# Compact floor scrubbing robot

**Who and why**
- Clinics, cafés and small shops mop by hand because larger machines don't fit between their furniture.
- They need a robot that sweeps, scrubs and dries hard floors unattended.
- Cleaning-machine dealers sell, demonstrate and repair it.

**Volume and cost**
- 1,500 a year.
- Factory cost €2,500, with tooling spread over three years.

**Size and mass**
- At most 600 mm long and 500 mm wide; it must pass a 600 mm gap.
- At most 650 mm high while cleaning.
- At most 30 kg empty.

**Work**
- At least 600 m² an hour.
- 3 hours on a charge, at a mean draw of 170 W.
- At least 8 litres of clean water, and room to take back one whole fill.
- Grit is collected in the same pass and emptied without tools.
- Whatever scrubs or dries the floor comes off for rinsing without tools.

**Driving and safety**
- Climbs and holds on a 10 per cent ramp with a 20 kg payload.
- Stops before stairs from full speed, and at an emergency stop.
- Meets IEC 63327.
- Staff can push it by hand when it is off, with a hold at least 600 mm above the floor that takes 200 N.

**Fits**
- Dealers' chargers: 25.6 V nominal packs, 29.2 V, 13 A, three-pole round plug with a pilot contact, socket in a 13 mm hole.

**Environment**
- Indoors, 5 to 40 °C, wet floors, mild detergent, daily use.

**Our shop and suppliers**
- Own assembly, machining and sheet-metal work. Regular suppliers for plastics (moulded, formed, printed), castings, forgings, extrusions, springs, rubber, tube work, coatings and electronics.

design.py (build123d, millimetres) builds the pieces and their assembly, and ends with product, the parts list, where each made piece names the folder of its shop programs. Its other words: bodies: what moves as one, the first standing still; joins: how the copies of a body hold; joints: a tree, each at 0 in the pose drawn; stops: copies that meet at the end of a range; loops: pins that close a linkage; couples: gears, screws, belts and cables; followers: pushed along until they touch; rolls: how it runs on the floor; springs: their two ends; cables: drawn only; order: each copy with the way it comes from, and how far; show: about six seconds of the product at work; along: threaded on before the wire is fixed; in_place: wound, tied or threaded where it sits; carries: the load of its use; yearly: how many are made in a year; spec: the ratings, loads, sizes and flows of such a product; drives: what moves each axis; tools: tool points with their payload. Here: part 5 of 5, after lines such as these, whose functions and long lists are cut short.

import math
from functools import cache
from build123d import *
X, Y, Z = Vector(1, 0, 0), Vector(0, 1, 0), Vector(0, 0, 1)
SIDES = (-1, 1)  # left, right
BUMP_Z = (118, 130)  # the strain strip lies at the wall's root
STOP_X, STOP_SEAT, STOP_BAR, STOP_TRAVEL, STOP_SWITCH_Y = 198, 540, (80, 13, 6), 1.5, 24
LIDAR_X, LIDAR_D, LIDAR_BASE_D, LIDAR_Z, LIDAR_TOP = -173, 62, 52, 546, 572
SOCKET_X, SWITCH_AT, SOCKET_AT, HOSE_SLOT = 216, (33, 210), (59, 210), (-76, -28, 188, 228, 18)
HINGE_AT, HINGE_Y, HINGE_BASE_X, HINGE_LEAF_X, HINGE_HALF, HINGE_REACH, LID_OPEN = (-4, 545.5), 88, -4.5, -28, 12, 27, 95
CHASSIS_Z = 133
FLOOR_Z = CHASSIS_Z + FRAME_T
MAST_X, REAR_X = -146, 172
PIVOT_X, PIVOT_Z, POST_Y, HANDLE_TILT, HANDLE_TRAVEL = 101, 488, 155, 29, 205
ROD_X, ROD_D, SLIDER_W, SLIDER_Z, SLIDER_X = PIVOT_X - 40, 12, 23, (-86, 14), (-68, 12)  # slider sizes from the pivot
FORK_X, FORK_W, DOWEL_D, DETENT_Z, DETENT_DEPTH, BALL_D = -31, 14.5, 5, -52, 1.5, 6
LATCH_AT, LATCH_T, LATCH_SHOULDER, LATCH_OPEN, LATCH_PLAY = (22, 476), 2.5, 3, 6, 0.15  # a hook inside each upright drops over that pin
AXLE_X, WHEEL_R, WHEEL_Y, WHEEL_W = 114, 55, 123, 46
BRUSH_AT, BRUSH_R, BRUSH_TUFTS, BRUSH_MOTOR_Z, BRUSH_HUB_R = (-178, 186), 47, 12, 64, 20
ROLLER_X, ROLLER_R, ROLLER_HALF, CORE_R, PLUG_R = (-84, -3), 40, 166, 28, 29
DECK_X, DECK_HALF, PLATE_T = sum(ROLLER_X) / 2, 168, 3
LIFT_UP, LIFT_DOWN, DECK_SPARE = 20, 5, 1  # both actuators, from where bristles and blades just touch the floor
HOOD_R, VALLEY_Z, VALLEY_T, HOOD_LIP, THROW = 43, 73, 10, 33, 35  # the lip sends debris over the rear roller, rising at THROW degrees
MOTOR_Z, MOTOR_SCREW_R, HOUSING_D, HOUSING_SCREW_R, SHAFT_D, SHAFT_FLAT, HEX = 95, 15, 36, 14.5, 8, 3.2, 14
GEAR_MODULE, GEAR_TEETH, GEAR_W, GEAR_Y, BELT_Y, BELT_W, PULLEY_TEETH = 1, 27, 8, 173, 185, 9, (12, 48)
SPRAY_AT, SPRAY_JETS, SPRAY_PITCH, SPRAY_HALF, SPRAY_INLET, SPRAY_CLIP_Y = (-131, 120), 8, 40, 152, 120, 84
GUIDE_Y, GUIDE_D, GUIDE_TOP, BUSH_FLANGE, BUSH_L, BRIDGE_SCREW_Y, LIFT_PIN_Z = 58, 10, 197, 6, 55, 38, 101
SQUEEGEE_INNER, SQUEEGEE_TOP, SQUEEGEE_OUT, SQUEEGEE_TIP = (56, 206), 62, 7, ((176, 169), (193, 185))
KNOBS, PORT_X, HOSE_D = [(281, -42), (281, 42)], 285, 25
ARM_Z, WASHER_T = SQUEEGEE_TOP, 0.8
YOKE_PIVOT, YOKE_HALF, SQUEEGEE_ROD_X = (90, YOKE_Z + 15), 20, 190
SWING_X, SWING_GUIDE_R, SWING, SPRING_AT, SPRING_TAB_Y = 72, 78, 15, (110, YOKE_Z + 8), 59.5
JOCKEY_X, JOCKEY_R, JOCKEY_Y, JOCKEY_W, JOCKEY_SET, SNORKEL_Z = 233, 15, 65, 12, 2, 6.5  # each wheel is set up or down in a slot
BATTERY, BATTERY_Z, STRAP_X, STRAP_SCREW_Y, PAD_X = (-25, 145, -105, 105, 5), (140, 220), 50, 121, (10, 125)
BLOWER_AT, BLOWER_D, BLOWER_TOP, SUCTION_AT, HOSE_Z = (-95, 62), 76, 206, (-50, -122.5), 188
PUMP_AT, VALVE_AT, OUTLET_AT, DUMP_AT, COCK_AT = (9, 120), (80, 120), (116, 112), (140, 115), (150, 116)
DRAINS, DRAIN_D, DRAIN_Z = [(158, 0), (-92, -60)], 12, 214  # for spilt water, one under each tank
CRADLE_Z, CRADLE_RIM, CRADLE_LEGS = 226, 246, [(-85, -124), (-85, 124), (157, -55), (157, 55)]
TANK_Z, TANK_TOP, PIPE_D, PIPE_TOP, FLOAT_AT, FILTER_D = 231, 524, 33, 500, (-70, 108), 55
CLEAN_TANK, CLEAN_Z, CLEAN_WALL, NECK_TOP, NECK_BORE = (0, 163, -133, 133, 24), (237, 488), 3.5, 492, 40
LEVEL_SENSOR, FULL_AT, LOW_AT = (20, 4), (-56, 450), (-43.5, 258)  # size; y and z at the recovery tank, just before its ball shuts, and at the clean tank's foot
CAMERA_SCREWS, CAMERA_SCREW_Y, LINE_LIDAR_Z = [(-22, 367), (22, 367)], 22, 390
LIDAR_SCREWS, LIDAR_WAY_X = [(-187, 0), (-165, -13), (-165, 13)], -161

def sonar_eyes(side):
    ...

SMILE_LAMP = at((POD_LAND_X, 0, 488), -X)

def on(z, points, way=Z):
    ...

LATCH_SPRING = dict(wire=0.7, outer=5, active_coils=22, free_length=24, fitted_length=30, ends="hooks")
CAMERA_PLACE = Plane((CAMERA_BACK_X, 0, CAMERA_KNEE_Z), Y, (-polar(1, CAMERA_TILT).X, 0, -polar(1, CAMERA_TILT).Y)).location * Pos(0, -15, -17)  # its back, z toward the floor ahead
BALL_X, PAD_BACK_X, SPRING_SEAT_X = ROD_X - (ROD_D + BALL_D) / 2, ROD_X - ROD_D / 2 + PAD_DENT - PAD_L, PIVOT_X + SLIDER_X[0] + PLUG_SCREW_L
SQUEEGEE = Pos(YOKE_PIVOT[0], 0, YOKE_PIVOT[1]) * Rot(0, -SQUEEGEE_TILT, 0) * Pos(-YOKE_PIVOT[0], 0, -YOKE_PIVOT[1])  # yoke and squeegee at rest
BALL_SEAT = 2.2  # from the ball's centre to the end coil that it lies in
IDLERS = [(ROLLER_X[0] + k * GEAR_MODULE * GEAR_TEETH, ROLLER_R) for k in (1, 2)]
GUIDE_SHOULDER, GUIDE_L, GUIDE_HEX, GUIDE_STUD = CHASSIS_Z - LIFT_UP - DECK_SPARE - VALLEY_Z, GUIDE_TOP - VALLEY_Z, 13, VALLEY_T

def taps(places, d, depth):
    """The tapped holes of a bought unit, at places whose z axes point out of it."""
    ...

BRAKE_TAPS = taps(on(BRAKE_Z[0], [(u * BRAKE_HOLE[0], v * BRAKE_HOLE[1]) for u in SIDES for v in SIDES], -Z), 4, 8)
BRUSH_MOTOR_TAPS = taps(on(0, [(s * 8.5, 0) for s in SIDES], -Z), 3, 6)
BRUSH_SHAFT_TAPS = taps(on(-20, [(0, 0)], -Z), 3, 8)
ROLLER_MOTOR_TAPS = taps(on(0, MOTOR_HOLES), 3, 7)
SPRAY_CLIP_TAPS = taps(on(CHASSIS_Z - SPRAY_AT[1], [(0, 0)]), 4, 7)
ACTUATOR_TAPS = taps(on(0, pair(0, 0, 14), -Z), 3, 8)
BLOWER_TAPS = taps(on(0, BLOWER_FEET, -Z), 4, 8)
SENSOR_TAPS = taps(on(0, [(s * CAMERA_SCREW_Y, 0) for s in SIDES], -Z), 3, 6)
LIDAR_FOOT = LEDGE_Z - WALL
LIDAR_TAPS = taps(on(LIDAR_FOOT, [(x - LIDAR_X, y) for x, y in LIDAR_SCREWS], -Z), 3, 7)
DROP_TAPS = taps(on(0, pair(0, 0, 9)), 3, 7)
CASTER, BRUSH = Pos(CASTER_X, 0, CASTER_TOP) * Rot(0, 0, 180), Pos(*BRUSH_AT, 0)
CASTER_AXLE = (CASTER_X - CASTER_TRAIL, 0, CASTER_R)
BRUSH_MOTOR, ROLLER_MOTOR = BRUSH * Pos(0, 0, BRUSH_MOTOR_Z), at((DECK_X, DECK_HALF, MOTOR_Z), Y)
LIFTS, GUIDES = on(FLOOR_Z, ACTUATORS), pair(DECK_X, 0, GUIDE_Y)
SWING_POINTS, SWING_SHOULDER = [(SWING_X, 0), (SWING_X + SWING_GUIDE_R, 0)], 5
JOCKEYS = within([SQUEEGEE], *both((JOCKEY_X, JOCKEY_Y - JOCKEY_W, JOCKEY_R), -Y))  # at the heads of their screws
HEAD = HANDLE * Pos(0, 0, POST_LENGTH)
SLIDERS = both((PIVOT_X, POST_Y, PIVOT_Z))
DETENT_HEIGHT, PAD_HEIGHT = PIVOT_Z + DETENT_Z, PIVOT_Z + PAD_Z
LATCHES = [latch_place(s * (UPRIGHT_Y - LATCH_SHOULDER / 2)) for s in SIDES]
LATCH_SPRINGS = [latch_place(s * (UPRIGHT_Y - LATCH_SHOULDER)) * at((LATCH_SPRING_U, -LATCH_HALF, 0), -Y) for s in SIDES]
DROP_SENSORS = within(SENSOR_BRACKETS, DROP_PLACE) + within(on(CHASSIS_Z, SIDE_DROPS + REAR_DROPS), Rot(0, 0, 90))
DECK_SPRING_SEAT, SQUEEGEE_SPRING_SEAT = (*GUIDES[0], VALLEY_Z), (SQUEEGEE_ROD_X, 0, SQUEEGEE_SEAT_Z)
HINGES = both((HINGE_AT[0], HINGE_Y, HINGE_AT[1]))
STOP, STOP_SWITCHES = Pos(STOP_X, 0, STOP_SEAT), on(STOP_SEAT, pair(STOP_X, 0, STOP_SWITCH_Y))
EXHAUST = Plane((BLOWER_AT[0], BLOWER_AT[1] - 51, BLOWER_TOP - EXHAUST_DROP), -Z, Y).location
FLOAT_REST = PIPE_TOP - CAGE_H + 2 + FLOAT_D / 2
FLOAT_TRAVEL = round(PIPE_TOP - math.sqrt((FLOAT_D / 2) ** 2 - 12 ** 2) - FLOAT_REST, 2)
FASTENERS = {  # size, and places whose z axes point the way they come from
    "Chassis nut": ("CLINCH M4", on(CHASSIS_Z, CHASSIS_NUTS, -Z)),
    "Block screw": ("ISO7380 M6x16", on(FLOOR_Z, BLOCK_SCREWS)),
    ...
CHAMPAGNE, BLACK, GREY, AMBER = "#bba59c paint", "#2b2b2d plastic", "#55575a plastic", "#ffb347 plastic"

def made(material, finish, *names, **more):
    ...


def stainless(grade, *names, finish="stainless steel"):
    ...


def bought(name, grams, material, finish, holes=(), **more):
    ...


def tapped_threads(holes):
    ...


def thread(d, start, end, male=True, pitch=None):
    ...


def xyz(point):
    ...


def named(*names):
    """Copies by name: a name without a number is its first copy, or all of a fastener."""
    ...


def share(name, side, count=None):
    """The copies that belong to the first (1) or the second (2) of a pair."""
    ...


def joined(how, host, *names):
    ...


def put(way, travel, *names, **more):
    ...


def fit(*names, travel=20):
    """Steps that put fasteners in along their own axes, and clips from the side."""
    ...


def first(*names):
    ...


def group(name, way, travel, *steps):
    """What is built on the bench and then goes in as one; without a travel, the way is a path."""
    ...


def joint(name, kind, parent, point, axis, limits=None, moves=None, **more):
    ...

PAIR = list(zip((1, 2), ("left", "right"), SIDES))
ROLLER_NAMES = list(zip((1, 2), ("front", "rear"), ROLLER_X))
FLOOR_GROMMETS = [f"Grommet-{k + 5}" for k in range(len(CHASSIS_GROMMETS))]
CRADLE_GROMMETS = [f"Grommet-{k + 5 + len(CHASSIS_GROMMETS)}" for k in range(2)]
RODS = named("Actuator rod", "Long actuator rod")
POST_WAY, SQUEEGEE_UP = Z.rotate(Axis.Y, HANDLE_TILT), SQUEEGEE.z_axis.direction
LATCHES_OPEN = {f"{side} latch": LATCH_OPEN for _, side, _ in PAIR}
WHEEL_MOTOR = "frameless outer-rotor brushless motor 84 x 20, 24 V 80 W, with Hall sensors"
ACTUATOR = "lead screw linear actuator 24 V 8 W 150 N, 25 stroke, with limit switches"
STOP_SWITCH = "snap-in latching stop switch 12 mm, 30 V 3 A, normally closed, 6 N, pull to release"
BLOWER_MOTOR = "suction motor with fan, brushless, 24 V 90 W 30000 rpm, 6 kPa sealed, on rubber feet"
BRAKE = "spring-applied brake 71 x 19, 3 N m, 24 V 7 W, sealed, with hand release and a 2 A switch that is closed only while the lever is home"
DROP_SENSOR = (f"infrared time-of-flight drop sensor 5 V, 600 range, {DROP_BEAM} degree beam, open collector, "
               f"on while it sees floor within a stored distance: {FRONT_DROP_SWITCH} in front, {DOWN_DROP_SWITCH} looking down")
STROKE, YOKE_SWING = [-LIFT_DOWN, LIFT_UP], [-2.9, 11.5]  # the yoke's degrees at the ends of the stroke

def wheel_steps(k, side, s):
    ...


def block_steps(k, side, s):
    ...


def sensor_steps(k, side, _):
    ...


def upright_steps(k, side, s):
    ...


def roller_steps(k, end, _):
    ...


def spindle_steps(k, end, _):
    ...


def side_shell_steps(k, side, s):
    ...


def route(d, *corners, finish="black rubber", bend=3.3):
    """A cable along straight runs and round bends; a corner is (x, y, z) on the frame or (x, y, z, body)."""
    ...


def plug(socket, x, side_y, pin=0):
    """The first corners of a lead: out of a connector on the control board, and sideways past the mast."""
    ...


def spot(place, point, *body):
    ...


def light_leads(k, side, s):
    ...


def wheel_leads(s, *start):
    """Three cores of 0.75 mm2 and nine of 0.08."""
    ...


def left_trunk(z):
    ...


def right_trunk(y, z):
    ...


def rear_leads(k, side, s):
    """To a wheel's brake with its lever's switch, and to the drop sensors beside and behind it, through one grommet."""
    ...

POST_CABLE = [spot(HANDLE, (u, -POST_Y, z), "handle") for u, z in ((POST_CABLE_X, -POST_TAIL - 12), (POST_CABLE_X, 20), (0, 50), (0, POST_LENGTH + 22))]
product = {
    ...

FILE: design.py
    "pieces": {
        **made("ABS", CHAMPAGNE, "Front skirt", "Rear skirt", "Service door", "Left side shell", "Right side shell", "Sonar bezel"),
        **made("ABS", "#d0d0d0 paint", "Left trim", "Right trim"),
        **made("PC-ABS", BLACK, "Upper shell", "Top lid", "Front panel", "Lidar pod", "Rear cover", "Head bottom", "Head top", "Post cheek", "Drive cover"),
        **made("PC-ABS", "#d02020 plastic", "Stop bar"),
        **made("PC", AMBER, "Front light guide", "Rear light guide", "Smile light"),
        **made("aluminium 5052-H32", "aluminium", "Chassis", "Left upright", "Right upright", "Mast", "Rear upright", "Camera bracket", "Sensor bracket", "Battery strap", "Lift bridge"),
        **made("aluminium 5052-H32", "#2b2b2d paint", "Drive plate", "Idler plate", "Squeegee arm"),
        **made("stainless steel 304", "stainless steel", "Brush bracket", "Yoke hanger", "Yoke", "Spray tube", "Detent spring", "Centring spring", "Deck spring", "Squeegee spring",
               "Pad spring", "Latch spring", "Roller spring"),
        **made("stainless steel 430", "stainless steel", "Door keeper"),
        **made("stainless steel 420", "stainless steel", "Latch", "Handle rod"),  # both hardened
        **made("stainless steel 303", "stainless steel", "Axle", "Roller shaft", "Idler stub", "Carry bar"),
        **made("stainless steel 303", "stainless steel", "Deck guide", threads=thread(5, -1.5, -GUIDE_STUD)),
        **made("aluminium 6063-T6", "aluminium", "Post", "Tray lid"),

        **made("aluminium 6063-T6", "#2b2b2d paint", "Deck hood", threads=tapped_threads(taps(on(VALLEY_Z, GUIDES), 5, GUIDE_STUD))),
        **made("aluminium 6061-T6", "aluminium", "Slider", "Axle block", "Bearing housing"),
        **made("aluminium 6061-T6", "#2b2b2d paint", "Wheel shell", "Wheel cover", "Caster post"),
        **made("TPU", "#3a3a3c rubber", "Tyre"),
        **made("PVC", BLACK, "Roller core"),
        **made("PA6-GF30", BLACK, "Drive plug", "Idler plug", "Brush hub", "Squeegee carrier", "Blade holder"),
        **made("acetal (POM)", "white plastic", "Roller gear", "Idler gear"),  # greased
        **made("acetal (POM)", "white plastic", "Guide steady"),
        **made("rubber NR", "#b5555a rubber", "Rear blade", "Front blade"),
        **made("PP", GREY, "Recovery tank", "Float housing", "Float cap", "Strainer"),
        **made("ABS", GREY, "Cradle", "Tank lid"),
        **made("ABS", BLACK, "Debris tray"),
        **made("HDPE", "white plastic", "Clean tank"),
        **made("TPE", "black rubber", "Filler cap", "Filler sleeve"),
        **made("foam", "black rubber", "Battery pad", "Lid gasket", "Filter gasket", "Port gasket", "Cover gasket"),
        **made("FR4", "green plastic", "Control board", "Light board"),
        **{name: {"bought": size} for name, (size, _) in FASTENERS.items()},
        # Fasteners that run in the cleaning water or stand in it are A2.
        **stainless("stainless steel 304", "Axle set screw", "Brake screw", "Brush motor screw", "Brush hub screw", "Idler screw", "Hood screw", "Drive plate nut", "Drive cover screw", "Bridge nut", "Bridge screw",
                    "Tray lid screw", "Swing nut", "Jockey screw", "Jockey nut", "Squeegee screw", "Cradle screw", "Carry bar screw"),
        **stainless("stainless steel 304", "Wheel cover screw", "Stub screw", finish="blackened steel"),
        **stainless("stainless spring steel 301", "Yoke clip"),
        **stainless("stainless steel 420", "Hanger nut", "Keeper nut", "Brush bracket nut"),  # hardened, for stainless sheet
        **{f"Wheel bearing {part}": {"bought": "BEARING 6001"} for part in ("inner", "outer")},  # 2RS
        **{f"Roller bearing {part}": {"bought": "BEARING 608", "material": "stainless steel 420"} for part in ("inner", "outer")},  # 2RS
        "Squeegee insert": bought("knurled heat-set insert M6 x 8 for an 8 hole", 2, "brass C360", "brass", threads=thread(6, 0, -8, False)),
        "Detent ball": {"bought": "BALL 6", "material": "stainless steel 420"},
        "Main switch": {"bought": "SWITCH rocker"},
        "Smile lamp": {"bought": "LED 5"},
        "Yoke pin": bought("clevis pin 6 x 48 A2, grooved for DIN 6799 5", 12, "stainless steel 304", "stainless steel"),
        "Lift pin": bought("slotted spring pin ISO 8752 4 x 14", 0.8, "stainless spring steel 301", "stainless steel"),
        "Lock pin": bought("hardened dowel pin ISO 8734 5 x 26 C1", 4, "stainless steel 420", "stainless steel"),
        "Latch pin": bought("grooved pin with neck DIN 1469 3 x 8 A2", 0.4, "stainless steel 304", "stainless steel"),
        "Latch screw": bought("low-head shoulder screw 6 x 3 M5 A2", 4, "stainless steel 304", "stainless steel", threads=thread(5, -LATCH_SHOULDER, -LATCH_SHOULDER - 9.5)),
        **{f"{side} seal tape": bought("self-adhesive closed-cell foam tape 3 x 2", 0.05, "foam", "black rubber") for side in ("Left", "Right")},
        "Post bush": bought("rubber cable bush for a 12 x 10 opening", 0.7, "rubber EPDM", "black rubber"),
        "Axle bush": bought("rubber cable bush 6 x 7", 0.2, "rubber EPDM", "black rubber"),
        "Lead bush": bought("rubber cable bush 4 x 5", 0.1, "silicone", "black rubber"),
        "Cable clip": bought("self-adhesive cable clip 20 x 23", 1.2, "PA6", "white plastic"),
        "Grommet": bought("rubber grommet 10 x 13 x 3", 1, "rubber EPDM", "black rubber"),
        "Slider bush": bought("polymer sleeve bush 12 x 14 x 20", 1, "acetal (POM)", GREY),
        "Friction pad": bought("polyurethane pad 6 x 5, 95 Shore A", 0.2, "TPU", "#c89a50 rubber"),
        "Deck bush": bought("flanged polymer plain bush 10 x 19 x 55", 21, "acetal (POM)", GREY),
        "Thrust washer": bought("PTFE thrust washer 6 x 14 x 0.8", 0.2, "PTFE", "white plastic"),
        "Swing screw": bought("shoulder screw 6 x 5 M5 A2", 5, "stainless steel 304", "stainless steel", threads=thread(5, -SWING_SHOULDER, -SWING_SHOULDER - 9.5)),
        "Jockey bush": bought("spacer 5.2 x 8 x 12 A2", 2.7, "stainless steel 304", "stainless steel"),
        "Jockey wheel": bought("nylon wheel 30 x 11.6, 8 bore", 10, "PA6", GREY),
        "Thumb screw": bought("fluted thumb screw M4 x 12", 4, "PA6", BLACK, threads=thread(4, 0, -12)),
        "Squeegee knob": bought("star knob M6 x 14", 10, "PA6", BLACK, threads=thread(6, 0, -14)),
        "Hinge base": bought("torque hinge 0.4 N m", 9, "stainless steel 304", BLACK),
        "Hinge leaf": bought("torque hinge 0.4 N m", 16, "stainless steel 304", BLACK),
        "Wheel stator": bought(WHEEL_MOTOR, 430, "electrical steel M400-50A", "copper"),
        "Wheel rotor": bought(WHEEL_MOTOR, 190, "mild steel S235", "steel"),
        "Encoder board": bought("magnetic encoder read head 5 V, 4096 counts", 7, "FR4", "green plastic"),
        "Encoder ring": bought("multipole magnet ring 48 x 60", 6, "ferrite", BLACK),
        "Wheel seal": bought("lip seal 12 x 22 x 5 NBR", 3, "rubber NBR", "black rubber"),
        "Roller seal": bought("lip seal 11 x 17 x 4 NBR", 1.5, "rubber NBR", "black rubber"),
        "Idler seal": bought("axial face seal 11 x 26 x 2 NBR", 1, "rubber NBR", "black rubber"),
        "Wheel brake": bought(BRAKE, 380, "mild steel S235", "black paint", BRAKE_TAPS),
        "Brake disc": bought(BRAKE, 12, "phenolic laminate", GREY),
        "Caster stem": bought("twin wheel caster 62 with M10 stem", 33, "mild steel S235", "zinc steel", threads=thread(10, 0, 15)),
        "Caster fork": bought("twin wheel caster 62 with M10 stem", 45, "PA6", BLACK),
        "Caster wheels": bought("twin wheel caster 62 with M10 stem", 110, "PA6", "#3a3a3c plastic"),
        "Brush motor": bought("gear motor 25 mm 24 V 6 W 34:1", 95, "mild steel S235", "zinc steel", BRUSH_MOTOR_TAPS),
        "Brush motor shaft": bought("gear motor 25 mm 24 V 6 W 34:1", 6, "stainless steel 303", "steel", BRUSH_SHAFT_TAPS),
        "Bristle ring": bought("tufted nylon side brush ring 100, 12 tufts", 14, "PA6", BLACK),
        "Bristle sleeve": bought("chevron-wound nylon bristle sleeve 56 x 80 x 327", 190, "PA6", "#3a3a3c plastic"),
        "Roller motor": bought("brushless motor 42 mm 24 V 75 W 3000 rpm with driver", 560, "mild steel S235", "black paint", ROLLER_MOTOR_TAPS),
        "Roller motor shaft": bought("brushless motor 42 mm 24 V 75 W 3000 rpm with driver", 6, "stainless steel 303", "steel"),
        "Motor pulley": bought("timing pulley HTD 3M 12 teeth, 5 D bore", 3, "aluminium 6061-T6", "aluminium"),
        "Roller pulley": bought("timing pulley HTD 3M 48 teeth, 8 D bore", 41, "aluminium 6061-T6", "aluminium"),
        "Belt": bought("timing belt HTD 231-3M-9", 6, "rubber CR", "black rubber"),
        "Actuator": bought(ACTUATOR, 170, "PA6-GF30", BLACK, ACTUATOR_TAPS),
        "Actuator rod": bought(ACTUATOR, 28, "stainless steel 303", "stainless steel"),
        "Long actuator rod": bought(ACTUATOR, 42, "stainless steel 303", "stainless steel"),
        "Blower": bought(BLOWER_MOTOR, 480, "PA6-GF30", BLACK, BLOWER_TAPS),
        "Impeller": bought(BLOWER_MOTOR, 30, "aluminium 5052-H32", "aluminium"),
        "Dust filter": bought("pleated filter 55 x 18", 12, "PP", "white plastic"),
        "Suction elbow": bought("rubber hose elbow for a 25 spigot", 20, "rubber EPDM", "black rubber"),
        "Exhaust elbow": bought("rubber hose elbow for a 28 spigot", 28, "rubber EPDM", "black rubber"),
        "Pump": bought("diaphragm pump 24 V 5 W 0.4 l/min", 130, "PP", BLACK),
        "Valve": bought("solenoid valve 24 V 3 W, normally shut", 55, "PP", BLACK),
        "Tank outlet": bought("snap-in tank bung 12 with barb for 6 x 4 tube", 3, "rubber EPDM", "black rubber"),
        "Drain outlet": bought("snap-in tank bung 12 with barb for 12 x 9 tube", 3, "rubber EPDM", "black rubber"),
        "Drain cock": bought("bulkhead angle ball cock, 7 bore, with barb for 12 x 9 tube", 14, "PP", GREY, threads=thread(13, 0, 9, pitch=1)),
        "Filler sieve": bought("filler sieve 31 x 50, 0.3 mesh", 4, "stainless steel 304", "stainless steel"),
        "Level sensor": bought("self-adhesive capacitive level sensor 5 V, senses through 15 mm", 4, "ABS", BLACK),
        "Spray saddle": bought("saddle for 8 tube with barb for 6 x 4 tube", 4, "acetal (POM)", BLACK),
        "Spray clip": bought("pipe clip 8 with M4 insert", 3, "PA6", BLACK, SPRAY_CLIP_TAPS),
        "Spray plug": bought("rubber tube plug 6", 0.4, "rubber EPDM", "black rubber"),
        "Float cage": bought("ball float shut-off 32", 10, "PP", "white plastic"),
        "Float ball": bought("ball float shut-off 32", 4, "PP", "white plastic"),
        "Battery": bought("LiFePO4 pack 25.6 V 21.6 Ah with self-resetting protection board, 50 A back-up fuse, thermistor and enable input", 5000, "ABS", "#20406a plastic"),
        "Charging socket": bought("charging socket SP13, three poles with pilot, 29.2 V 13 A, with cap", 6, "PA6", BLACK, threads=thread(13, 0, -14, pitch=1)),
        "Socket nut": bought("panel nut M13 x 1", 0.5, "PA6", BLACK, threads=thread(13, 0, 3, False, 1)),
        "Stop switch": bought(STOP_SWITCH, 6, "PA6", BLACK),
        "Stop plunger": bought(STOP_SWITCH, 0.3, "PA6", BLACK),
        "Computer": bought("navigation computer 24 V 12 W with radio and inertial sensor", 210, "aluminium 6063-T6", "#2b2b2d paint"),
        "Wheel driver": bought("two-channel servo driver 24 V 2 x 10 A, CAN", 420, "aluminium 6063-T6", "#2b2b2d paint"),
        "Touch screen": bought("touch screen 7 inch 5 V 3 W", 190, "glass", "#101012 plastic"),
        "Depth camera": bought("depth camera 5 V 2 W USB", 40, "ABS", "#101012 plastic", SENSOR_TAPS),
        "Line lidar": bought("solid-state line lidar 5 V 1 W", 18, "ABS", "#101012 plastic", SENSOR_TAPS),
        "Lidar base": bought("spinning lidar 5 V 2 W, 12 m, with its motor", 50, "ABS", BLACK, LIDAR_TAPS),
        "Lidar head": bought("spinning lidar 5 V 2 W, 12 m, with its motor", 55, "ABS", "#1c1c1e plastic"),
        "Sonar": bought("sealed ultrasonic sensor 14 mm 5 V 40 kHz with driver", 4, "aluminium 6061-T6", BLACK),
        "Drop sensor": bought(DROP_SENSOR, 5, "ABS", BLACK, DROP_TAPS),
        "Bump strip": bought("self-adhesive strain strip 12 x 2.5, full bridge of 1 kohm, 5 V", 18, "TPE", "black rubber"),
    },
    "bodies": {
        "frame": named("Chassis"),
        **{f"{side} wheel": [f"{name}-{k}" for name in ("Wheel shell", "Wheel cover", "Tyre", "Wheel rotor", "Encoder ring", "Wheel seal", "Brake disc")]
           + share("Wheel bearing outer", k, 2) + share("Wheel cover screw", k) for k, side, _ in PAIR},
        "caster": named("Caster fork"),
        "caster wheels": named("Caster wheels"),
        "side brush": named("Brush motor shaft", "Brush hub", "Bristle ring", "Brush hub screw"),
        "deck lift": named("Actuator rod-1", "Lift pin-1"),
        "deck": named("Deck hood", "Drive plate", "Idler plate", "Drive cover", "Thumb screw-1", "Thumb screw-2", "Bearing housing-1", "Bearing housing-2", *share("Roller bearing outer", 1, 4),
                      "Roller bearing inner-5", "Roller bearing inner-6", *share("Idler stub", 1, 4), "Roller motor", "Belt", "Deck guide-1", "Deck guide-2",
                      "Lift bridge", "Deck spring", "Cover gasket", *share("Roller seal", 1, 2), *share("Idler seal", 1, 2), "Housing screw", "Roller motor screw", "Idler screw", "Stub screw", "Hood screw", "Drive cover screw", "Idler clip", "Drive plate nut",
                      "Bridge nut", "Bridge screw"),
        **{f"{end} roller": [f"{name}-{k}" for name in ("Roller shaft", "Roller gear", "Shaft clip", "Roller core", "Bristle sleeve", "Drive plug", "Idler plug", "Roller spring")]
           + share("Roller bearing inner", k, 2) + [f"Roller bearing outer-{k + 4}"] + named("Roller pulley") * (k - 1) for k, end, _ in ROLLER_NAMES},
        **{f"{end} idler": [f"Idler gear-{k}"] for k, end, _ in ROLLER_NAMES},
        "roller motor": named("Roller motor shaft", "Motor pulley"),
        "squeegee lift": named("Long actuator rod", "Lift pin-2"),
        "yoke": named("Yoke", "Squeegee spring", "Swing screw-1", "Swing screw-2", "Swing nut", *share("Thrust washer", 1, 4)),
        "squeegee": named("Squeegee arm", "Squeegee carrier", "Blade holder", "Rear blade", "Front blade", "Squeegee screw", "Squeegee insert", "Squeegee knob-1", "Squeegee knob-2",
                          "Jockey screw", "Jockey bush-1", "Jockey bush-2", "Jockey nut"),
        **{f"{side} jockey": [f"Jockey wheel-{k}"] for k, side, _ in PAIR},
        **{f"{side} slider": [f"Slider-{k}", f"Detent screw-{k}", f"Slider pin-{k}", f"Pad screw-{k}", f"Pad spring-{k}", f"Friction pad-{k}", f"Detent spring-{k}", *share("Slider bush", k, 2)] for k, side, _ in PAIR},
        **{f"{side} latch": [f"Latch-{k}"] for k, side, _ in PAIR},
        **{f"{side} detent": [f"Detent ball-{k}"] for k, side, _ in PAIR},
        "handle": named("Post-1", "Post-2", "Post cheek-1", "Post cheek-2", "Lock pin-1", "Lock pin-2", "Post bush", "Head bottom", "Head top", "Touch screen", "Post screw", "Head screw"),
        "lid": named("Top lid", "Hinge leaf-1", "Hinge leaf-2", "Lid screw"),
        "stop bar": named("Stop bar", "Stop plunger-1", "Stop plunger-2"),
        "lidar": named("Lidar head"),
        "impeller": named("Impeller"),
        "float": named("Float ball"),
    },
    "joins": [
        *joined("press", "Chassis", "Chassis nut", "Pump nut", "Tray standoff", "Battery stop", *FLOOR_GROMMETS), *joined("press", "Cradle", *CRADLE_GROMMETS), *joined("press", "Brush bracket", "Brush bracket nut"),
        *joined("press", "Mast", "Mast nut", "Sensor bracket nut", "Standoff", "Grommet-1", "Grommet-2"), *joined("press", "Rear upright", "Rear upright nut"),
        *joined("press", "Drive plate", "Drive plate nut"), *joined("press", "Lift bridge", "Bridge nut"), *joined("press", "Post", "Post bush"),
        *joined("glue", "Caster post", "Caster stem"), *joined("glue", "Deck hood", "Deck guide-1", "Deck guide-2"), *joined("glue", "Brush motor shaft", "Brush hub screw"),  # thread locker
        *[join for k, side, _ in PAIR for join in [
            *joined("press", f"{side.title()} upright", *share("Upright nut", k), f"Tower nut-{k}", f"Grommet-{k + 2}", *share("Latch pin", k, 2)), *joined("glue", f"{side.title()} upright", *share("Cable clip", k, 2)),
            *joined("press", f"Slider-{k}", *share("Slider bush", k, 2), f"Slider pin-{k}"), *joined("press", f"Post-{k}", f"Lock pin-{k}"), *joined("glue", f"Post-{k}", f"Post cheek-{k}"),
            *joined("glue", f"Slider-{k}", f"Detent screw-{k}", f"Pad screw-{k}"), *joined("glue", f"Axle block-{k}", *share("Axle set screw", k)),  # thread locker
            *joined("glue", f"Wheel shell-{k}", f"Wheel cover-{k}"),  # flange sealant beside the screws
            *joined("press", f"Door keeper-{k}", *share("Keeper nut", k)), *joined("press", f"Axle-{k}", f"Axle bush-{k}", *share("Lead bush", k, 2)),
            *joined("glue", "Upper shell", f"{side.title()} seal tape"), *joined("press", f"Yoke hanger-{k}", *share("Hanger nut", k)),
            *joined("snap", "Upper shell", f"Stop switch-{k}"), *joined("glue", "Stop bar", f"Stop plunger-{k}"),
            *joined("press", f"Axle-{k}", f"Wheel stator-{k}", *share("Wheel bearing inner", k, 2)), *joined("glue", f"Wheel stator-{k}", f"Encoder board-{k}"),
            *joined("glue", f"Wheel shell-{k}", f"Wheel rotor-{k}", f"Encoder ring-{k}", f"Tyre-{k}"),
            *joined("press", f"Wheel shell-{k}", f"Wheel seal-{k}", f"Wheel bearing outer-{2 * k - 1}"), *joined("press", f"Wheel cover-{k}", f"Wheel bearing outer-{2 * k}"),
            *joined("glue", f"{side.title()} side shell", f"{side.title()} trim", f"Sonar bezel-{k}", *share("Sonar", k, 2)),
            *joined("glue", "Front skirt", f"Front light guide-{k}", f"Light board-{k}"), *joined("glue", "Rear skirt", f"Rear light guide-{k}", f"Light board-{k + 2}"),
            *joined("glue", "Service door", *share("Door magnet", k)), *joined("magnet", f"Door keeper-{k}", *share("Door magnet", k)),
            *joined("press", RODS[k - 1], f"Lift pin-{k}"), *joined("glue", "Chassis", f"Battery pad-{k}")]],
        *[join for k, *_ in ROLLER_NAMES for join in [
            *joined("press", f"Bearing housing-{k}", *share("Roller bearing outer", k, 2), f"Roller seal-{k}"), *joined("press", f"Idler stub-{k + 2}", f"Idler seal-{k}"),
            *joined("press", f"Roller shaft-{k}", *share("Roller bearing inner", k, 2)),
            *joined("glue", f"Roller core-{k}", f"Bristle sleeve-{k}", f"Drive plug-{k}", f"Idler plug-{k}"), *joined("glue", f"Idler plug-{k}", f"Roller bearing outer-{k + 4}")]],
        *joined("glue", "Roller motor shaft", "Motor pulley"), *joined("glue", "Roller shaft-2", "Roller pulley"), *joined("glue", "Brush hub", "Bristle ring"),
        *joined("clamp", "Spray tube", "Spray clip-1", "Spray clip-2"), *joined("press", "Spray tube", "Spray saddle", "Spray plug-1", "Spray plug-2"),  # the saddle grips by its own rubber seal
        *joined("glue", "Debris tray", "Tray magnet-1"), *joined("glue", "Tray lid", "Tray magnet-2"), *joined("magnet", "Tray magnet-2", "Tray magnet-1"), *joined("glue", "Drive plate", "Cover gasket"),
        *joined("glue", "Mast", "Level sensor-1"), *joined("glue", "Rear upright", "Level sensor-2"),
        *joined("press", "Blade holder", "Squeegee insert"),  # knurled, and set hot
        *joined("glue", "Battery strap", "Battery pad-3"), *joined("glue", "Front skirt", "Bump strip"),
        *joined("glue", "Cradle", "Filter gasket", "Port gasket-1"), *joined("glue", "Blower", "Port gasket-2"), *joined("press", "Cradle", "Suction elbow"), *joined("press", "Blower", "Exhaust elbow"),
        *joined("rests", "Cradle", "Clean tank", "Recovery tank"), *joined("rests", "Recovery tank", "Lid gasket"),  # weight and suction squeeze the soft foam
        *joined("press", "Clean tank", "Tank outlet", "Drain outlet", "Filler sleeve"), *joined("press", "Filler sleeve", "Filler sieve", "Filler cap"),
        *joined("press", "Recovery tank", "Strainer", "Float housing"),  # they wedge on the tapered standpipes by their weight, and pull off for rinsing
        *joined("weld", "Float housing", "Float cage", "Float cap"), *joined("glue", "Tank lid", "Lid gasket"),
        *joined("glue", "Lidar pod", "Smile light"), *joined("glue", "Front panel", "Smile lamp"), *joined("glue", "Head top", "Touch screen"),
        *joined("snap", "Rear cover", "Main switch"),
    ],
    "joints": [
        *[joint(f"{side} wheel", "hinge", "frame", (AXLE_X, s * (WHEEL_Y + 24), WHEEL_R), Y) for _, side, s in PAIR],
        joint("caster", "hinge", "frame", CASTER.position, Z),
        joint("caster wheels", "hinge", "caster", CASTER_AXLE, Y),
        joint("side brush", "hinge", "frame", BRUSH_MOTOR.position, Z),
        joint("deck lift", "slide", "frame", LIFTS[0].position, Z, STROKE),
        joint("deck", "slide", "frame", (DECK_X, GUIDE_Y, FLOOR_Z), Z, [-LIFT_DOWN, LIFT_UP + DECK_SPARE]),  # at work the pin is let down, and the deck's weight and spring lie on the bristles
        *[joint(f"{end} roller", "hinge", "deck", (x, DECK_HALF - 7, ROLLER_R), Y) for _, end, x in ROLLER_NAMES],
        *[joint(f"{end} idler", "hinge", "deck", (IDLERS[k - 1][0], GEAR_Y, ROLLER_R), Y) for k, end, _ in ROLLER_NAMES],
        joint("roller motor", "hinge", "deck", ROLLER_MOTOR.position, Y),
        joint("squeegee lift", "slide", "frame", LIFTS[1].position, Z, STROKE),
        joint("yoke", "hinge", "frame", (YOKE_PIVOT[0], 0, YOKE_PIVOT[1]), -Y, YOKE_SWING),
        joint("squeegee swing", "hinge", "yoke", spot(SQUEEGEE, (SWING_X, 0, ARM_Z)), SQUEEGEE_UP, [-SWING, SWING], "squeegee"),
        *[joint(f"{side} jockey", "hinge", "squeegee", spot(JOCKEYS[k - 1], (0, 0, -JOCKEY_W / 2)), Y) for k, side, _ in PAIR],
        joint("handle lift", "slide", "frame", (ROD_X, -POST_Y, PIVOT_Z), Z, [-HANDLE_TRAVEL, 0], "left slider", after={"handle tilt": -HANDLE_TILT}, holds_by=named("Friction pad", "Handle rod")),
        joint("right slider", "slide", "frame", (ROD_X, POST_Y, PIVOT_Z), Z, [-HANDLE_TRAVEL, 0]),
        joint("handle tilt", "hinge", "left slider", SLIDERS[0].position, Y, [-HANDLE_TILT, 0], "handle", after=LATCHES_OPEN, holds_by=named("Lock pin", "Latch")),
        *[joint(f"{side} latch", "hinge", "frame", LATCHES[k - 1].position, -Y, [0, LATCH_OPEN]) for k, side, _ in PAIR],  # the palms push the posts up while a finger of each hand pushes a lever forward
        *[joint(f"{side} detent", "slide", f"{side} slider", (BALL_X, s * POST_Y, DETENT_HEIGHT), X, [0, DETENT_DEPTH]) for _, side, s in PAIR],
        joint("lid", "hinge", "frame", HINGES[0].position, Y, [0, LID_OPEN], holds_by=named("Hinge leaf", "Hinge base")),
        joint("stop bar", "slide", "frame", STOP.position, Z, [-STOP_TRAVEL, 0], holds_by=named("Stop plunger", "Stop switch")),
        joint("lidar", "hinge", "frame", (LIDAR_X, 0, LIDAR_Z), Z),
        joint("impeller", "hinge", "frame", (*BLOWER_AT, BLOWER_TOP - 30), Z),
        joint("float", "slide", "frame", (*FLOAT_AT, FLOAT_REST), Z, [0, FLOAT_TRAVEL], holds_by="load"),
    ],
    "stops": [{"joint": name, "at": value, "between": named(*between)} for name, value, *between in [
        ("deck", LIFT_UP + DECK_SPARE, "Deck guide-2", "Chassis"),
        ("squeegee swing", -SWING, "Squeegee arm", "Swing screw-2"), ("squeegee swing", SWING, "Squeegee arm", "Swing screw-2"),
        ("handle lift", 0, "Slider", "Left upright"), ("handle lift", -HANDLE_TRAVEL, "Slider", "Left upright"),
        ("handle tilt", 0, "Lock pin", "Left upright"), ("handle tilt", -HANDLE_TILT, "Lock pin", "Left upright"),
        *[(f"{side} latch", angle, f"Latch-{k}", f"Latch pin-{2 * k - 1}") for k, side, _ in PAIR for angle in (0, LATCH_OPEN)],
        ("lid", 0, "Top lid", "Upper shell"), ("lid", LID_OPEN, "Hinge leaf", "Hinge base"),
        ("stop bar", 0, "Stop plunger", "Stop switch"), ("stop bar", -STOP_TRAVEL, "Stop plunger", "Stop switch"),
        ("float", 0, "Float ball", "Float cage"), ("float", FLOAT_TRAVEL, "Float ball", "Float housing")]],
    "loops": [{"between": ["handle", "right slider"], "at": xyz(SLIDERS[1].position), "axis": xyz(Y)}],
    "couples": [
        {"follows": "roller motor", "drive": "rear roller", "between": named("Motor pulley", "Roller pulley"), "belt": "Belt-1"},
        {"follows": "rear idler", "drive": "rear roller", "ratio": -1, "between": ["Idler gear-2", "Roller gear-2"]},
        {"follows": "front idler", "drive": "rear idler", "ratio": -1, "between": ["Idler gear-1", "Idler gear-2"]},
        {"follows": "front roller", "drive": "front idler", "ratio": -1, "between": ["Roller gear-1", "Idler gear-1"]},
    ],
    "followers": [
        {"joint": "deck", "between": ["Lift bridge-1", "Lift pin-1"], "toward": -1},
        {"joint": "yoke", "between": ["Yoke-1", "Lift pin-2"], "toward": -1},
        *[{"joint": f"{side} detent", "between": [f"Detent ball-{k}", f"Handle rod-{k}"], "toward": 1} for k, side, _ in PAIR],
    ],
    "springs": [
        *[{"copy": f"Centring spring-{k}", **{end: [body, spot(SQUEEGEE, (SPRING_AT[0], s * y, SPRING_AT[1]))] for end, body, y in (("from", "yoke", YOKE_HALF), ("to", "squeegee", SPRING_TAB_Y))}} for k, _, s in PAIR],
        *[{"copy": f"Detent spring-{k}", "from": [f"{side} detent", xyz((BALL_X - BALL_SEAT, s * POST_Y, DETENT_HEIGHT))],
           "to": [f"{side} slider", [SPRING_SEAT_X, s * POST_Y, DETENT_HEIGHT]]} for k, side, s in PAIR],
        *[{"copy": f"Latch spring-{k}", "from": [f"{side} latch", xyz(place.position)], "to": ["frame", spot(place, (0, 0, LATCH_SPRING["fitted_length"]))]} for (k, side, _), place in zip(PAIR, LATCH_SPRINGS)],
        *[{"copy": copy, "from": [carrier, xyz(seat)], "to": ["frame", xyz((*seat[:2], CHASSIS_Z))]}
          for copy, carrier, seat in (("Deck spring-1", "deck", DECK_SPRING_SEAT), ("Squeegee spring-1", "yoke", SQUEEGEE_SPRING_SEAT))],
    ],
    "drives": [
        *[{"joint": f"{side} wheel", "by": [f"Wheel stator-{k}", f"Wheel rotor-{k}"], "rated": 3, "peak": 7, "speed": 630, "brake": True} for k, side, _ in PAIR],
        {"joint": "rear roller", "by": named("Roller motor", "Roller motor shaft"), "rated": 0.9, "peak": 1.4, "speed": 4500},
        {"joint": "side brush", "by": named("Brush motor", "Brush motor shaft"), "rated": 0.25, "peak": 0.8, "speed": 900},
        *[{"joint": name, "by": [f"Actuator-{k}", RODS[k - 1]], "rated": 150, "peak": 250, "speed": 10, "brake": True} for k, name in ((1, "deck lift"), (2, "squeegee lift"))],  # the brake is a self-locking screw
        {"joint": "impeller", "by": named("Blower", "Impeller"), "rated": 0.022, "peak": 0.04, "speed": 180000},
        {"joint": "lidar", "by": named("Lidar base", "Lidar head"), "rated": 0.005, "peak": 0.01, "speed": 3600},
    ],
    "tools": [{"on": "Cradle-1", "at": [0, 0, CRADLE_RIM], "payload_kg": 20}],
    "rolls": {"along": [-1, 0, 0], "wheels": [*[[f"{side} wheel", f"Tyre-{k}"] for k, side, _ in PAIR], ["caster wheels", "Caster wheels-1"]]},  # the jockey wheels touch only when the blades lie over
    "carries": [{"on": ["Clean tank-1"], "newtons": 100}, {"on": ["Recovery tank-1"], "newtons": 100}],
    # Rails. Battery: 25.6 V from the pack, whose protection resets itself, through the board's 30 A fuse behind the front panel. The main switch carries only the pack's enable signal: with it off the rail is dead.
    # The charging socket goes straight to the pack's protection board; the charger's plug grounds its pilot pin, which holds both relays and the brakes' switch off by diodes, and tells the controller.
    # Motors: the battery rail behind two 30 A relays in series, 5 A at work and 29 A at peak; the first charges the rail through a resistor before the second closes, and a diode returns the braking current.
    # Stop loop: 25.6 V 0.7 A through both latching switches under the red bar and the switches of both brake levers, each on two more cores of its brake's cable. It feeds both relays' coils and both wheel brakes (0.3 A each, on a low-side switch with a 15 V clamp, so that they set within 50 ms);
    # a stop or a flat pack cuts the drives and sets the brakes; the controller reads the loop, and starts again only when told to. Logic: 5 V 1 A from the board's converter.
    # On the motor rail, at their rated currents: wheel driver (6 A, 20 A peak; each wheel's phases, Hall sensors and encoder in one cable through its axle; it ramps at 0.5 m/s2), roller motor (3 A) and suction motor (4 A)
    # with their own drivers, fuses and speed inputs, both actuators (0.4 A) on limiting bridges, and side brush, pump and valve (0.3 A each) on low-side switches, each behind a 0.5 A resettable fuse.
    # On the battery rail, behind a 3 A fuse: the computer (0.5 A), which feeds and reads both lidars, the camera and the screen and speaks CAN to the wheel driver; the light boards (10 mA each).
    # On the logic rail: sonars, the level sensors (recovery tank full or clean tank low ends the run), the smile lamp, and the bump strip's bridge with an amplifier of gain 100.
    # Each of the six drop sensors has its own input and pull-up, and pulls it low only while it sees floor within its stored distance: a drop, a broken lead or a dead sensor sets the brakes at once, which takes 140 mm from 0.6 m/s on a wet floor.
    # In reverse, and within 0.5 m of anything that lidars, sonars or the depth camera see, the speed is held to 0.15 m/s, which stops in 30 mm.
    # Power at work: suction 58 W (7.2 l/s at 3 kPa), rollers 37 (45 N on a wet floor at 600 rpm), wheels 20, brakes 14, computer 12, sensors and screen 7, pump and valve 4, side brush 4, lights, relays and logic 4.
    # These 160 W take 3.3 hours to draw 95 % of the pack's 553 Wh; 170 W would take 3.1.
    "cables": [
        *[route(2, (BATTERY[1], SWITCH_AT[0] + s * 3, 208), (SOCKET_X - 17, SWITCH_AT[0] + s * 3, 208)) for s in SIDES],
        route(5, (BATTERY[1], 36, 180), (184, 36, 180), (184, *SOCKET_AT), (SOCKET_X - 14, *SOCKET_AT)),
        route(2, *plug("charger", -173, 104), *right_trunk(130, 222), (150, 130, 222), (186, 96, 222), (190, SOCKET_AT[0] + 3, 213), (SOCKET_X - 14, SOCKET_AT[0] + 3, 213)),
        route(6, *plug("supply", -176, 110), *right_trunk(132, 218), (95, 132, 218), (95, BATTERY[3], 212)),
        route(6, *plug("wheels", -175, 107), *right_trunk(134, 210), (150, 134, 210), (190, 92, 226), (190, 88, 300), (190, 46, 300)),
        *wheel_leads(-1, (181, -38, 265), (181, -38, 160), (183, -84, 160)), *wheel_leads(1, (181, 46, 275), (181, 84, 275)),
        *[lead for wheel in PAIR for lead in rear_leads(*wheel)],
        route(2, *plug("recovery level", -164, -62), (-158, -62, 425), (-158, -33, FULL_AT[1]), (MAST_X + 5, -33, FULL_AT[1]), (MAST_X + 5, FULL_AT[0] + 10, FULL_AT[1])),
        route(2, *plug("clean level", -167, -92), *left_trunk(223.9)[:3], (8, -127, 221), (150, -127, 221), (178, -108, 224), (178, -92, 250), (169.5, -84, 265), (169.5, LOW_AT[0] - 10, 265)),
        route(4, *plug("rollers", -169, 100), (-155, 104, 196), (-75, 107, 196), (DECK_X, 114, 196), (DECK_X, 114, MOTOR_Z + 21, "deck")),
        route(4, *plug("blower", -168.5, 94), (-152, 88, 165), (-122.7, 88, 165)),
        route(3, *plug("side brush", -165, 102), (-150, 102, 170), (-150, 102, 118), (-150, BRUSH_AT[1], 118), (BRUSH_AT[0] + 12.5, BRUSH_AT[1], 118)),
        route(3, *plug("pump", -168.5, 104), *right_trunk(124, 202), (PUMP_AT[0], 122, 202), (PUMP_AT[0], 122, FLOOR_Z + 52)),
        route(3, *plug("valve", -172, 108), *right_trunk(128, 203), (VALVE_AT[0], 126, 203), (VALVE_AT[0], 126, FLOOR_Z + 52)),
        route(3, *plug("deck lift", -165, -90), (-152, -88, 208), (-125, -86, 208), (-85, -10, 212), (DECK_X - 13, -10, 212)),
        route(3, *plug("squeegee lift", -168, -94), *left_trunk(217), (178, -98, 217), (187, -70, 238), (187, -10, 238), (187, -10, FLOOR_Z + 85)),
        *[route(2, *plug("stop", -171 + s, -98), *left_trunk(221.2 + s), (180, -104, 221.2 + s), (186, -86 + s, 260), (186, -80 + s, 440),
                (STOP_X, s * (STOP_SWITCH_Y + 3), 482 - 4 * s), (STOP_X, s * (STOP_SWITCH_Y + 3), STOP_SEAT - 18)) for s in SIDES],
        route(2, *[(STOP_X, s * (STOP_SWITCH_Y - 3), STOP_SEAT - drop) for s, drop in ((-1, 18), (-1, 28), (1, 28), (1, 18))]),
        route(4, *plug("computer", -172, -35), (-168, -35, 233.5)),
        route(3, (-165, -41, 190), (-165, -100, 190), (-130, -98, 213), *left_trunk(213)[1:], (182, -100, 222), (194, -80, 300), (194, -46, 300)),
        route(3, (-160, 41, 230), (-160, 84, 230), (-158, 84, 390), (-158, 28, LINE_LIDAR_Z)),
        route(3, (-164, 41, 226), (-164, 87, 226), (-164, 84, 416), spot(CAMERA_PLACE, (45, 0, 7)), spot(CAMERA_PLACE, (32, 0, 7))),
        route(3, (-168, 41, 230), (-168, 81, 230), (-153, 81, 400), (-155, 40, 470), (LIDAR_WAY_X, 0, 500), (LIDAR_WAY_X, 0, LIDAR_FOOT)),
        route(2.4, (-165, -41, 200), (-165, -110, 200), (-125, -POST_Y, 179.5), (PIVOT_X, -POST_Y, 179.5), *POST_CABLE,
              spot(HEAD, (0, -110, 20), "handle"), spot(HEAD, (0, -84, 19.5), "handle")),
        *[route(1, *plug("smile", -163 + s, -64, s * 1.25), (-162 + s, -70, 440), (-156 + s, -50, 470), (-154 + s, s * 1.2, 488), spot(SMILE_LAMP, (s * 1.2, 0, -5))) for s in SIDES],
        *[route(2, *plug(f"{side} sonars", -164, s * 120), (-158, s * 135, 215), spot(eye, (0, 0, -22)), spot(eye, (0, 0, -10))) for _, side, s in PAIR for eye in sonar_eyes(s)],
        *[route(2, *plug(f"{side} drop", -162, s * 98), (-176, s * 86, 212), *[spot(DROP_SENSORS[k - 1], (u, s * 10, -7)) for u in (-20, -6)]) for k, side, s in PAIR],
        route(2.5, *plug("bump", -168, -104), (-150, -100, 170), (-150, -100, 114), (-190, -60, sum(BUMP_Z) / 2), (-213.3, -60, sum(BUMP_Z) / 2)),
        *[lead for lights in PAIR for lead in light_leads(*lights)],

        route(6, (*OUTLET_AT, CLEAN_Z[0] - 25), (OUTLET_AT[0], VALVE_AT[1], 180), (VALVE_AT[0] + 17, VALVE_AT[1], 180), finish="clear", bend=3),
        route(12, (*DUMP_AT, CLEAN_Z[0] - 25), (*DUMP_AT, 202), (*COCK_AT, 164), (*COCK_AT, CHASSIS_Z + 21), finish="clear"),
        route(6, (VALVE_AT[0] - 17, VALVE_AT[1], 180), (PUMP_AT[0] + 24, PUMP_AT[1], 180), finish="clear"),
        route(6, (PUMP_AT[0] - 24, PUMP_AT[1], 180), (-40, PUMP_AT[1], 180), (-82, 107, 180), (SPRAY_AT[0], SPRAY_INLET, 180), (SPRAY_AT[0], SPRAY_INLET, SPRAY_AT[1] + 18), finish="clear"),
        *[route(DRAIN_D + 2, (x, y, DRAIN_Z), (x, y, CHASSIS_Z - 1.5), finish="clear") for x, y in DRAINS],
        route(HOSE_D + 3, *[spot(SQUEEGEE, (PORT_X, 0, z), "squeegee") for z in (SQUEEGEE_TOP + 26, 146)], (262, -36, 208), (208, -58, 208), (158, SUCTION_AT[1], HOSE_Z), (-18, SUCTION_AT[1], HOSE_Z), bend=1.5),
    ],
    "order": [
        *first("Chassis"), *fit("Chassis nut", "Pump nut"), *put(-Z, 25, "Battery stop"), *put(Z, 20, "Tray standoff"), *put(Z, 10, *FLOOR_GROMMETS),
        *put(Z, 20, "Blower", "Impeller"), *put(-Y, 15, "Exhaust elbow"), *put(Z, 20, "Guide steady", "Deck bush", "Battery pad-1", "Battery pad-2"), *fit("Blower screw", "Bush screw"),
        *put(Z, 50, "Actuator-1", "Actuator rod-1"), *put(Z, 85, "Actuator-2", "Long actuator rod"), *fit("Actuator screw"),
        *[step for wheel in PAIR for step in block_steps(*wheel)],
        *put(-Z, 25, "Caster post"), *put(-Z, 25, *[f"Drop sensor-{k}" for k in range(3, 7)]), *put(-Z, 25, "Drain cock"), *put(Z, 25, "Socket nut-2"),
        *group("spray", -Z, 25, first("Spray tube"), put(-Y, 80, "Spray clip-1"), put(Y, 80, "Spray clip-2"), put(Y, 45, "Spray saddle"), put(-Y, 12, "Spray plug-1"), put(Y, 12, "Spray plug-2")),
        *fit("Block screw", "Caster screw", "Drop sensor screw", "Spray clip screw"),
        *[step for wheel in PAIR for step in wheel_steps(*wheel)], *fit("Axle set screw"),
        *[step for k, side, _ in PAIR for step in group(f"keeper {k}", [[0, 0, -3], [0, -50, 0]], None, first(f"Door keeper-{k}"), fit(*share("Keeper nut", k)))], *fit("Keeper screw"),
        *put(-Z, 80, "Squeegee spring"),
        *group("squeegee arm", -Z, 80, first("Yoke"), put(-SQUEEGEE_UP, 10, "Thrust washer-3", "Thrust washer-4"), put(-SQUEEGEE_UP, 20, "Squeegee arm"), put(-SQUEEGEE_UP, 10, "Thrust washer-1", "Thrust washer-2"),
               put(-SQUEEGEE_UP, 20, "Swing screw-1", "Swing screw-2"), fit("Swing nut"), put(Z, 15, "Centring spring-1", "Centring spring-2"), put(-Z, 35, "Jockey wheel-1", "Jockey wheel-2"),
               put(Y, 15, "Jockey bush-1"), put(-Y, 15, "Jockey bush-2"), fit("Jockey screw", travel=30), fit("Jockey nut"),
               *[group(f"{side} hanger", Z, 25, first(f"Yoke hanger-{k}"), fit(*share("Hanger nut", k))) for k, side, _ in PAIR], put(-Y, 80, "Yoke pin"), fit("Yoke clip")), *fit("Hanger screw"),
        {"put": ["Lift pin-2"], "path": [[0, 22, 0], [0, 0, -100]]},
        *group("bridge", -Z, 40, first("Lift bridge"), fit("Bridge nut")), *put(-X, 20, "Lift pin-1"),
        *group("deck", -Z, 140, first("Drive plate"), fit("Drive plate nut"), put(Y, 15, "Idler stub-1", "Idler stub-2"), fit("Idler screw"), *[spindle_steps(*roller) for roller in ROLLER_NAMES],
               put(-Y, 35, "Roller motor", "Roller motor shaft"), fit("Roller motor screw"), put(-Y, 20, "Deck hood"), fit("Hood screw"),
               put(Y, 15, "Idler gear-1"), put(Y, 15, "Idler gear-2"), fit("Idler clip"), put(Y, 30, "Roller gear-1", "Roller gear-2"), fit("Shaft clip"),
               put(Y, 15, "Roller pulley"), put(Y, 15, "Motor pulley"), [{"put": ["Belt-1"], "in_place": "wound"}],  # an endless belt, laid on with the motor slid in and then tightened
               put(Y, 35, "Cover gasket"), put(Y, 35, "Drive cover"), fit("Drive cover screw"), put(Z, 15, "Deck guide-1", "Deck guide-2"), put(Z, 130, "Deck spring")),
        *fit("Bridge screw"), *put(-Z, 20, "Caster stem", "Caster fork", "Caster wheels"),
        *group("side brush", -Z, 30, first("Brush bracket"), fit("Brush bracket nut"), put(Z, 25, "Brush motor", "Brush motor shaft"), fit("Brush motor screw"),
               group("brush", -Z, 20, first("Brush hub"), put(Z, 60, "Bristle ring")), fit("Brush hub screw")), *fit("Brush bracket screw"),
        *put(Z, 30, "Battery"), *group("strap", Z, 100, first("Battery strap"), put(-Z, 95, "Battery pad-3")), *fit("Strap screw"),
        *put(Z, 20, "Pump", "Valve"), *fit("Pump screw"), *put(Z, 10, "Port gasket-2"),
        *group("tray lid", -Y, 420, first("Tray lid"), fit("Tray magnet-2")), *fit("Tray lid screw"),
        *[step for upright in PAIR for step in upright_steps(*upright)], *fit("Upright screw"),
        *group("cradle", [[0, 0, 100], [-340, 0, 0]], None, first("Cradle"), put(-Z, 20, "Suction elbow"), put(Z, 10, *CRADLE_GROMMETS), put(Z, 25, "Filter gasket", "Port gasket-1")), *fit("Cradle screw"), *put(Z, 40, "Dust filter"),
        *group("clean tank", Z, 290, first("Clean tank"), put(-Z, 10, "Tank outlet", "Drain outlet")),
        *group("rear upright", Z, 380, first("Rear upright"), fit("Rear upright nut"), put(-X, 5, "Level sensor-2"), put(X, 10, "Wheel driver"), fit("Driver screw")), *fit("Rear upright screw"),
        *group("rear skirt", X, 160, first("Rear skirt"), put(Z, 40, "Light board-3", "Light board-4"), put(Z, 40, "Rear light guide-1", "Rear light guide-2")), *fit("Rear skirt screw", travel=400),
        *group("mast", Z, 400, first("Mast"), fit("Mast nut", "Sensor bracket nut", "Standoff"), put(-X, 10, "Grommet-1", "Grommet-2"), put(X, 5, "Level sensor-1"),
               *[sensor_steps(*sensor) for sensor in PAIR], fit("Sensor mount screw")), *fit("Mast screw", "Mast caster screw"),
        *group("upper shell", POST_WAY, 320, first("Upper shell"), *[put(Z, 25, f"Stop switch-{k}", f"Stop plunger-{k}") for k, *_ in PAIR], put(Z, 10, "Stop bar"), put(-X, 10, "Left seal tape", "Right seal tape")),
        *fit("Upper shell screw", "Ledge screw"), *put(Z, 20, "Lidar base", "Lidar head"), *fit("Lidar screw"),
        *group("cameras", -X, 15, first("Camera bracket"), put(CAMERA_PLACE.z_axis.direction, 10, "Depth camera"), put(-X, 10, "Line lidar"), fit("Camera screw")), *fit("Camera bracket screw"),
        *put(-X, 20, "Control board", "Computer"), *fit("Board screw"),
        *group("front skirt", [[-12, 0, 0], [0, 0, 100], [-360, 0, 0]], None, first("Front skirt"), put(X, 10, "Bump strip"), put(Z, 40, "Light board-1", "Light board-2"),
               put(Z, 40, "Front light guide-1", "Front light guide-2")), *fit("Front skirt screw", "Waist screw"),
        *group("front panel", -X, 80, first("Front panel"), put(X, 12, "Smile lamp"), group("pod", -X, 20, first("Lidar pod"), put(-X, 8, "Smile light")), fit("Pod screw")), *fit("Front panel screw"),
        *[step for shell in PAIR for step in side_shell_steps(*shell)], *fit("Side shell screw"),
        *group("rear cover", X, 70, first("Rear cover"), put(X, 25, "Main switch", "Charging socket"), put(-X, 15, "Socket nut")), *fit("Rear cover screw"),
        *put(Z, 25, "Filler sleeve"), *put(Z, 75, "Filler sieve"), *put(Z, 20, "Filler cap"),
        *group("recovery tank", Z, 320, first("Recovery tank"), put(Z, 40, "Carry bar"), fit("Carry bar screw"), put(Z, 65, "Strainer"),
               group("float valve", Z, 115, first("Float housing"), put(-Z, 15, "Float cage", "Float ball"), put(Z, 10, "Float cap")),
               group("tank lid", Z, 15, first("Tank lid"), put(-Z, 15, "Lid gasket"))),
        *group("lid", Z, 45, first("Top lid"), *[put(-Z, 20, f"Hinge leaf-{k}", f"Hinge base-{k}") for k, *_ in PAIR], fit("Lid screw")), *fit("Hinge screw"),
        *put(POST_WAY, 30, "Head bottom"), *fit("Post screw"), *group("head top", POST_WAY, 15, first("Head top"), put(POST_WAY, 12, "Touch screen")), *fit("Head screw"),
        *[step for roller in ROLLER_NAMES for step in roller_steps(*roller)],
        *group("idler plate", -Y, 70, first("Idler plate"), put(Y, 15, "Idler stub-3", "Idler stub-4"), fit("Stub screw"), put(Y, 15, "Idler seal-1", "Idler seal-2")), *put(-Y, 60, "Thumb screw-1", "Thumb screw-2"),
        *group("tray", -Y, 420, first("Debris tray"), fit("Tray magnet-1")),  # rollers and tray go through the door, each by itself
        *group("squeegee", -SQUEEGEE_UP, 40, first("Blade holder"), fit("Squeegee insert"), put(SQUEEGEE_UP, 10, "Rear blade", "Front blade"), put(SQUEEGEE_UP, 40, "Squeegee carrier"), fit("Squeegee screw")),
        *put(SQUEEGEE_UP, 18, "Squeegee knob-1", "Squeegee knob-2"), *group("door", -Y, 30, first("Service door"), fit("Door magnet")),
    ],
    "show": [
        {"light": True, "seconds": 0.2},
        {"move": LATCHES_OPEN, "seconds": 0.2},
        {"move": {"handle tilt": -HANDLE_TILT}, "seconds": 0.4},
        {"move": dict.fromkeys(LATCHES_OPEN, 0), "seconds": 0.1},
        {"move": {"handle lift": -HANDLE_TRAVEL}, "seconds": 0.8},
        {"move": {"roll": 300, "caster": 180, "rear roller": 1080, "side brush": 540, "lidar": 720, "impeller": 1440, "squeegee swing": 10}, "seconds": 1.5, "steady": True},
        {"move": {"roll": 600, "rear roller": 2160, "side brush": 1080, "lidar": 1440, "impeller": 2880, "squeegee swing": 0}, "seconds": 1.5, "steady": True},
        {"move": {"deck lift": LIFT_UP, "squeegee lift": LIFT_UP}, "seconds": 0.8},
        {"move": {"lid": LID_OPEN}, "seconds": 0.8},
    ],
    "spec": {"size": [540, 448, 757], "grams": 26000, "volts": 25.6, "watts": 170, "run_hours": 3,
             "loads": [{"on": "Head bottom-1", "newtons": 200, "way": [-1, 0, 0], "at": xyz(HEAD.position)}],
             "flows": [{"of": "air", "in": [SUCTION_AT[0] + 29, SUCTION_AT[1], HOSE_Z], "out": xyz((EXHAUST * Pos(58, 0, HOSE_Z - BLOWER_TOP)).position), "open": {"float": 0}, "shut": {"float": FLOAT_TRAVEL}},
                       {"of": "water", "in": [SPRAY_AT[0], SPRAY_INLET, SPRAY_AT[1] + 16], "out": [SPRAY_AT[0], SPRAY_PITCH / 2, SPRAY_AT[1] - 3.5]}]},
}
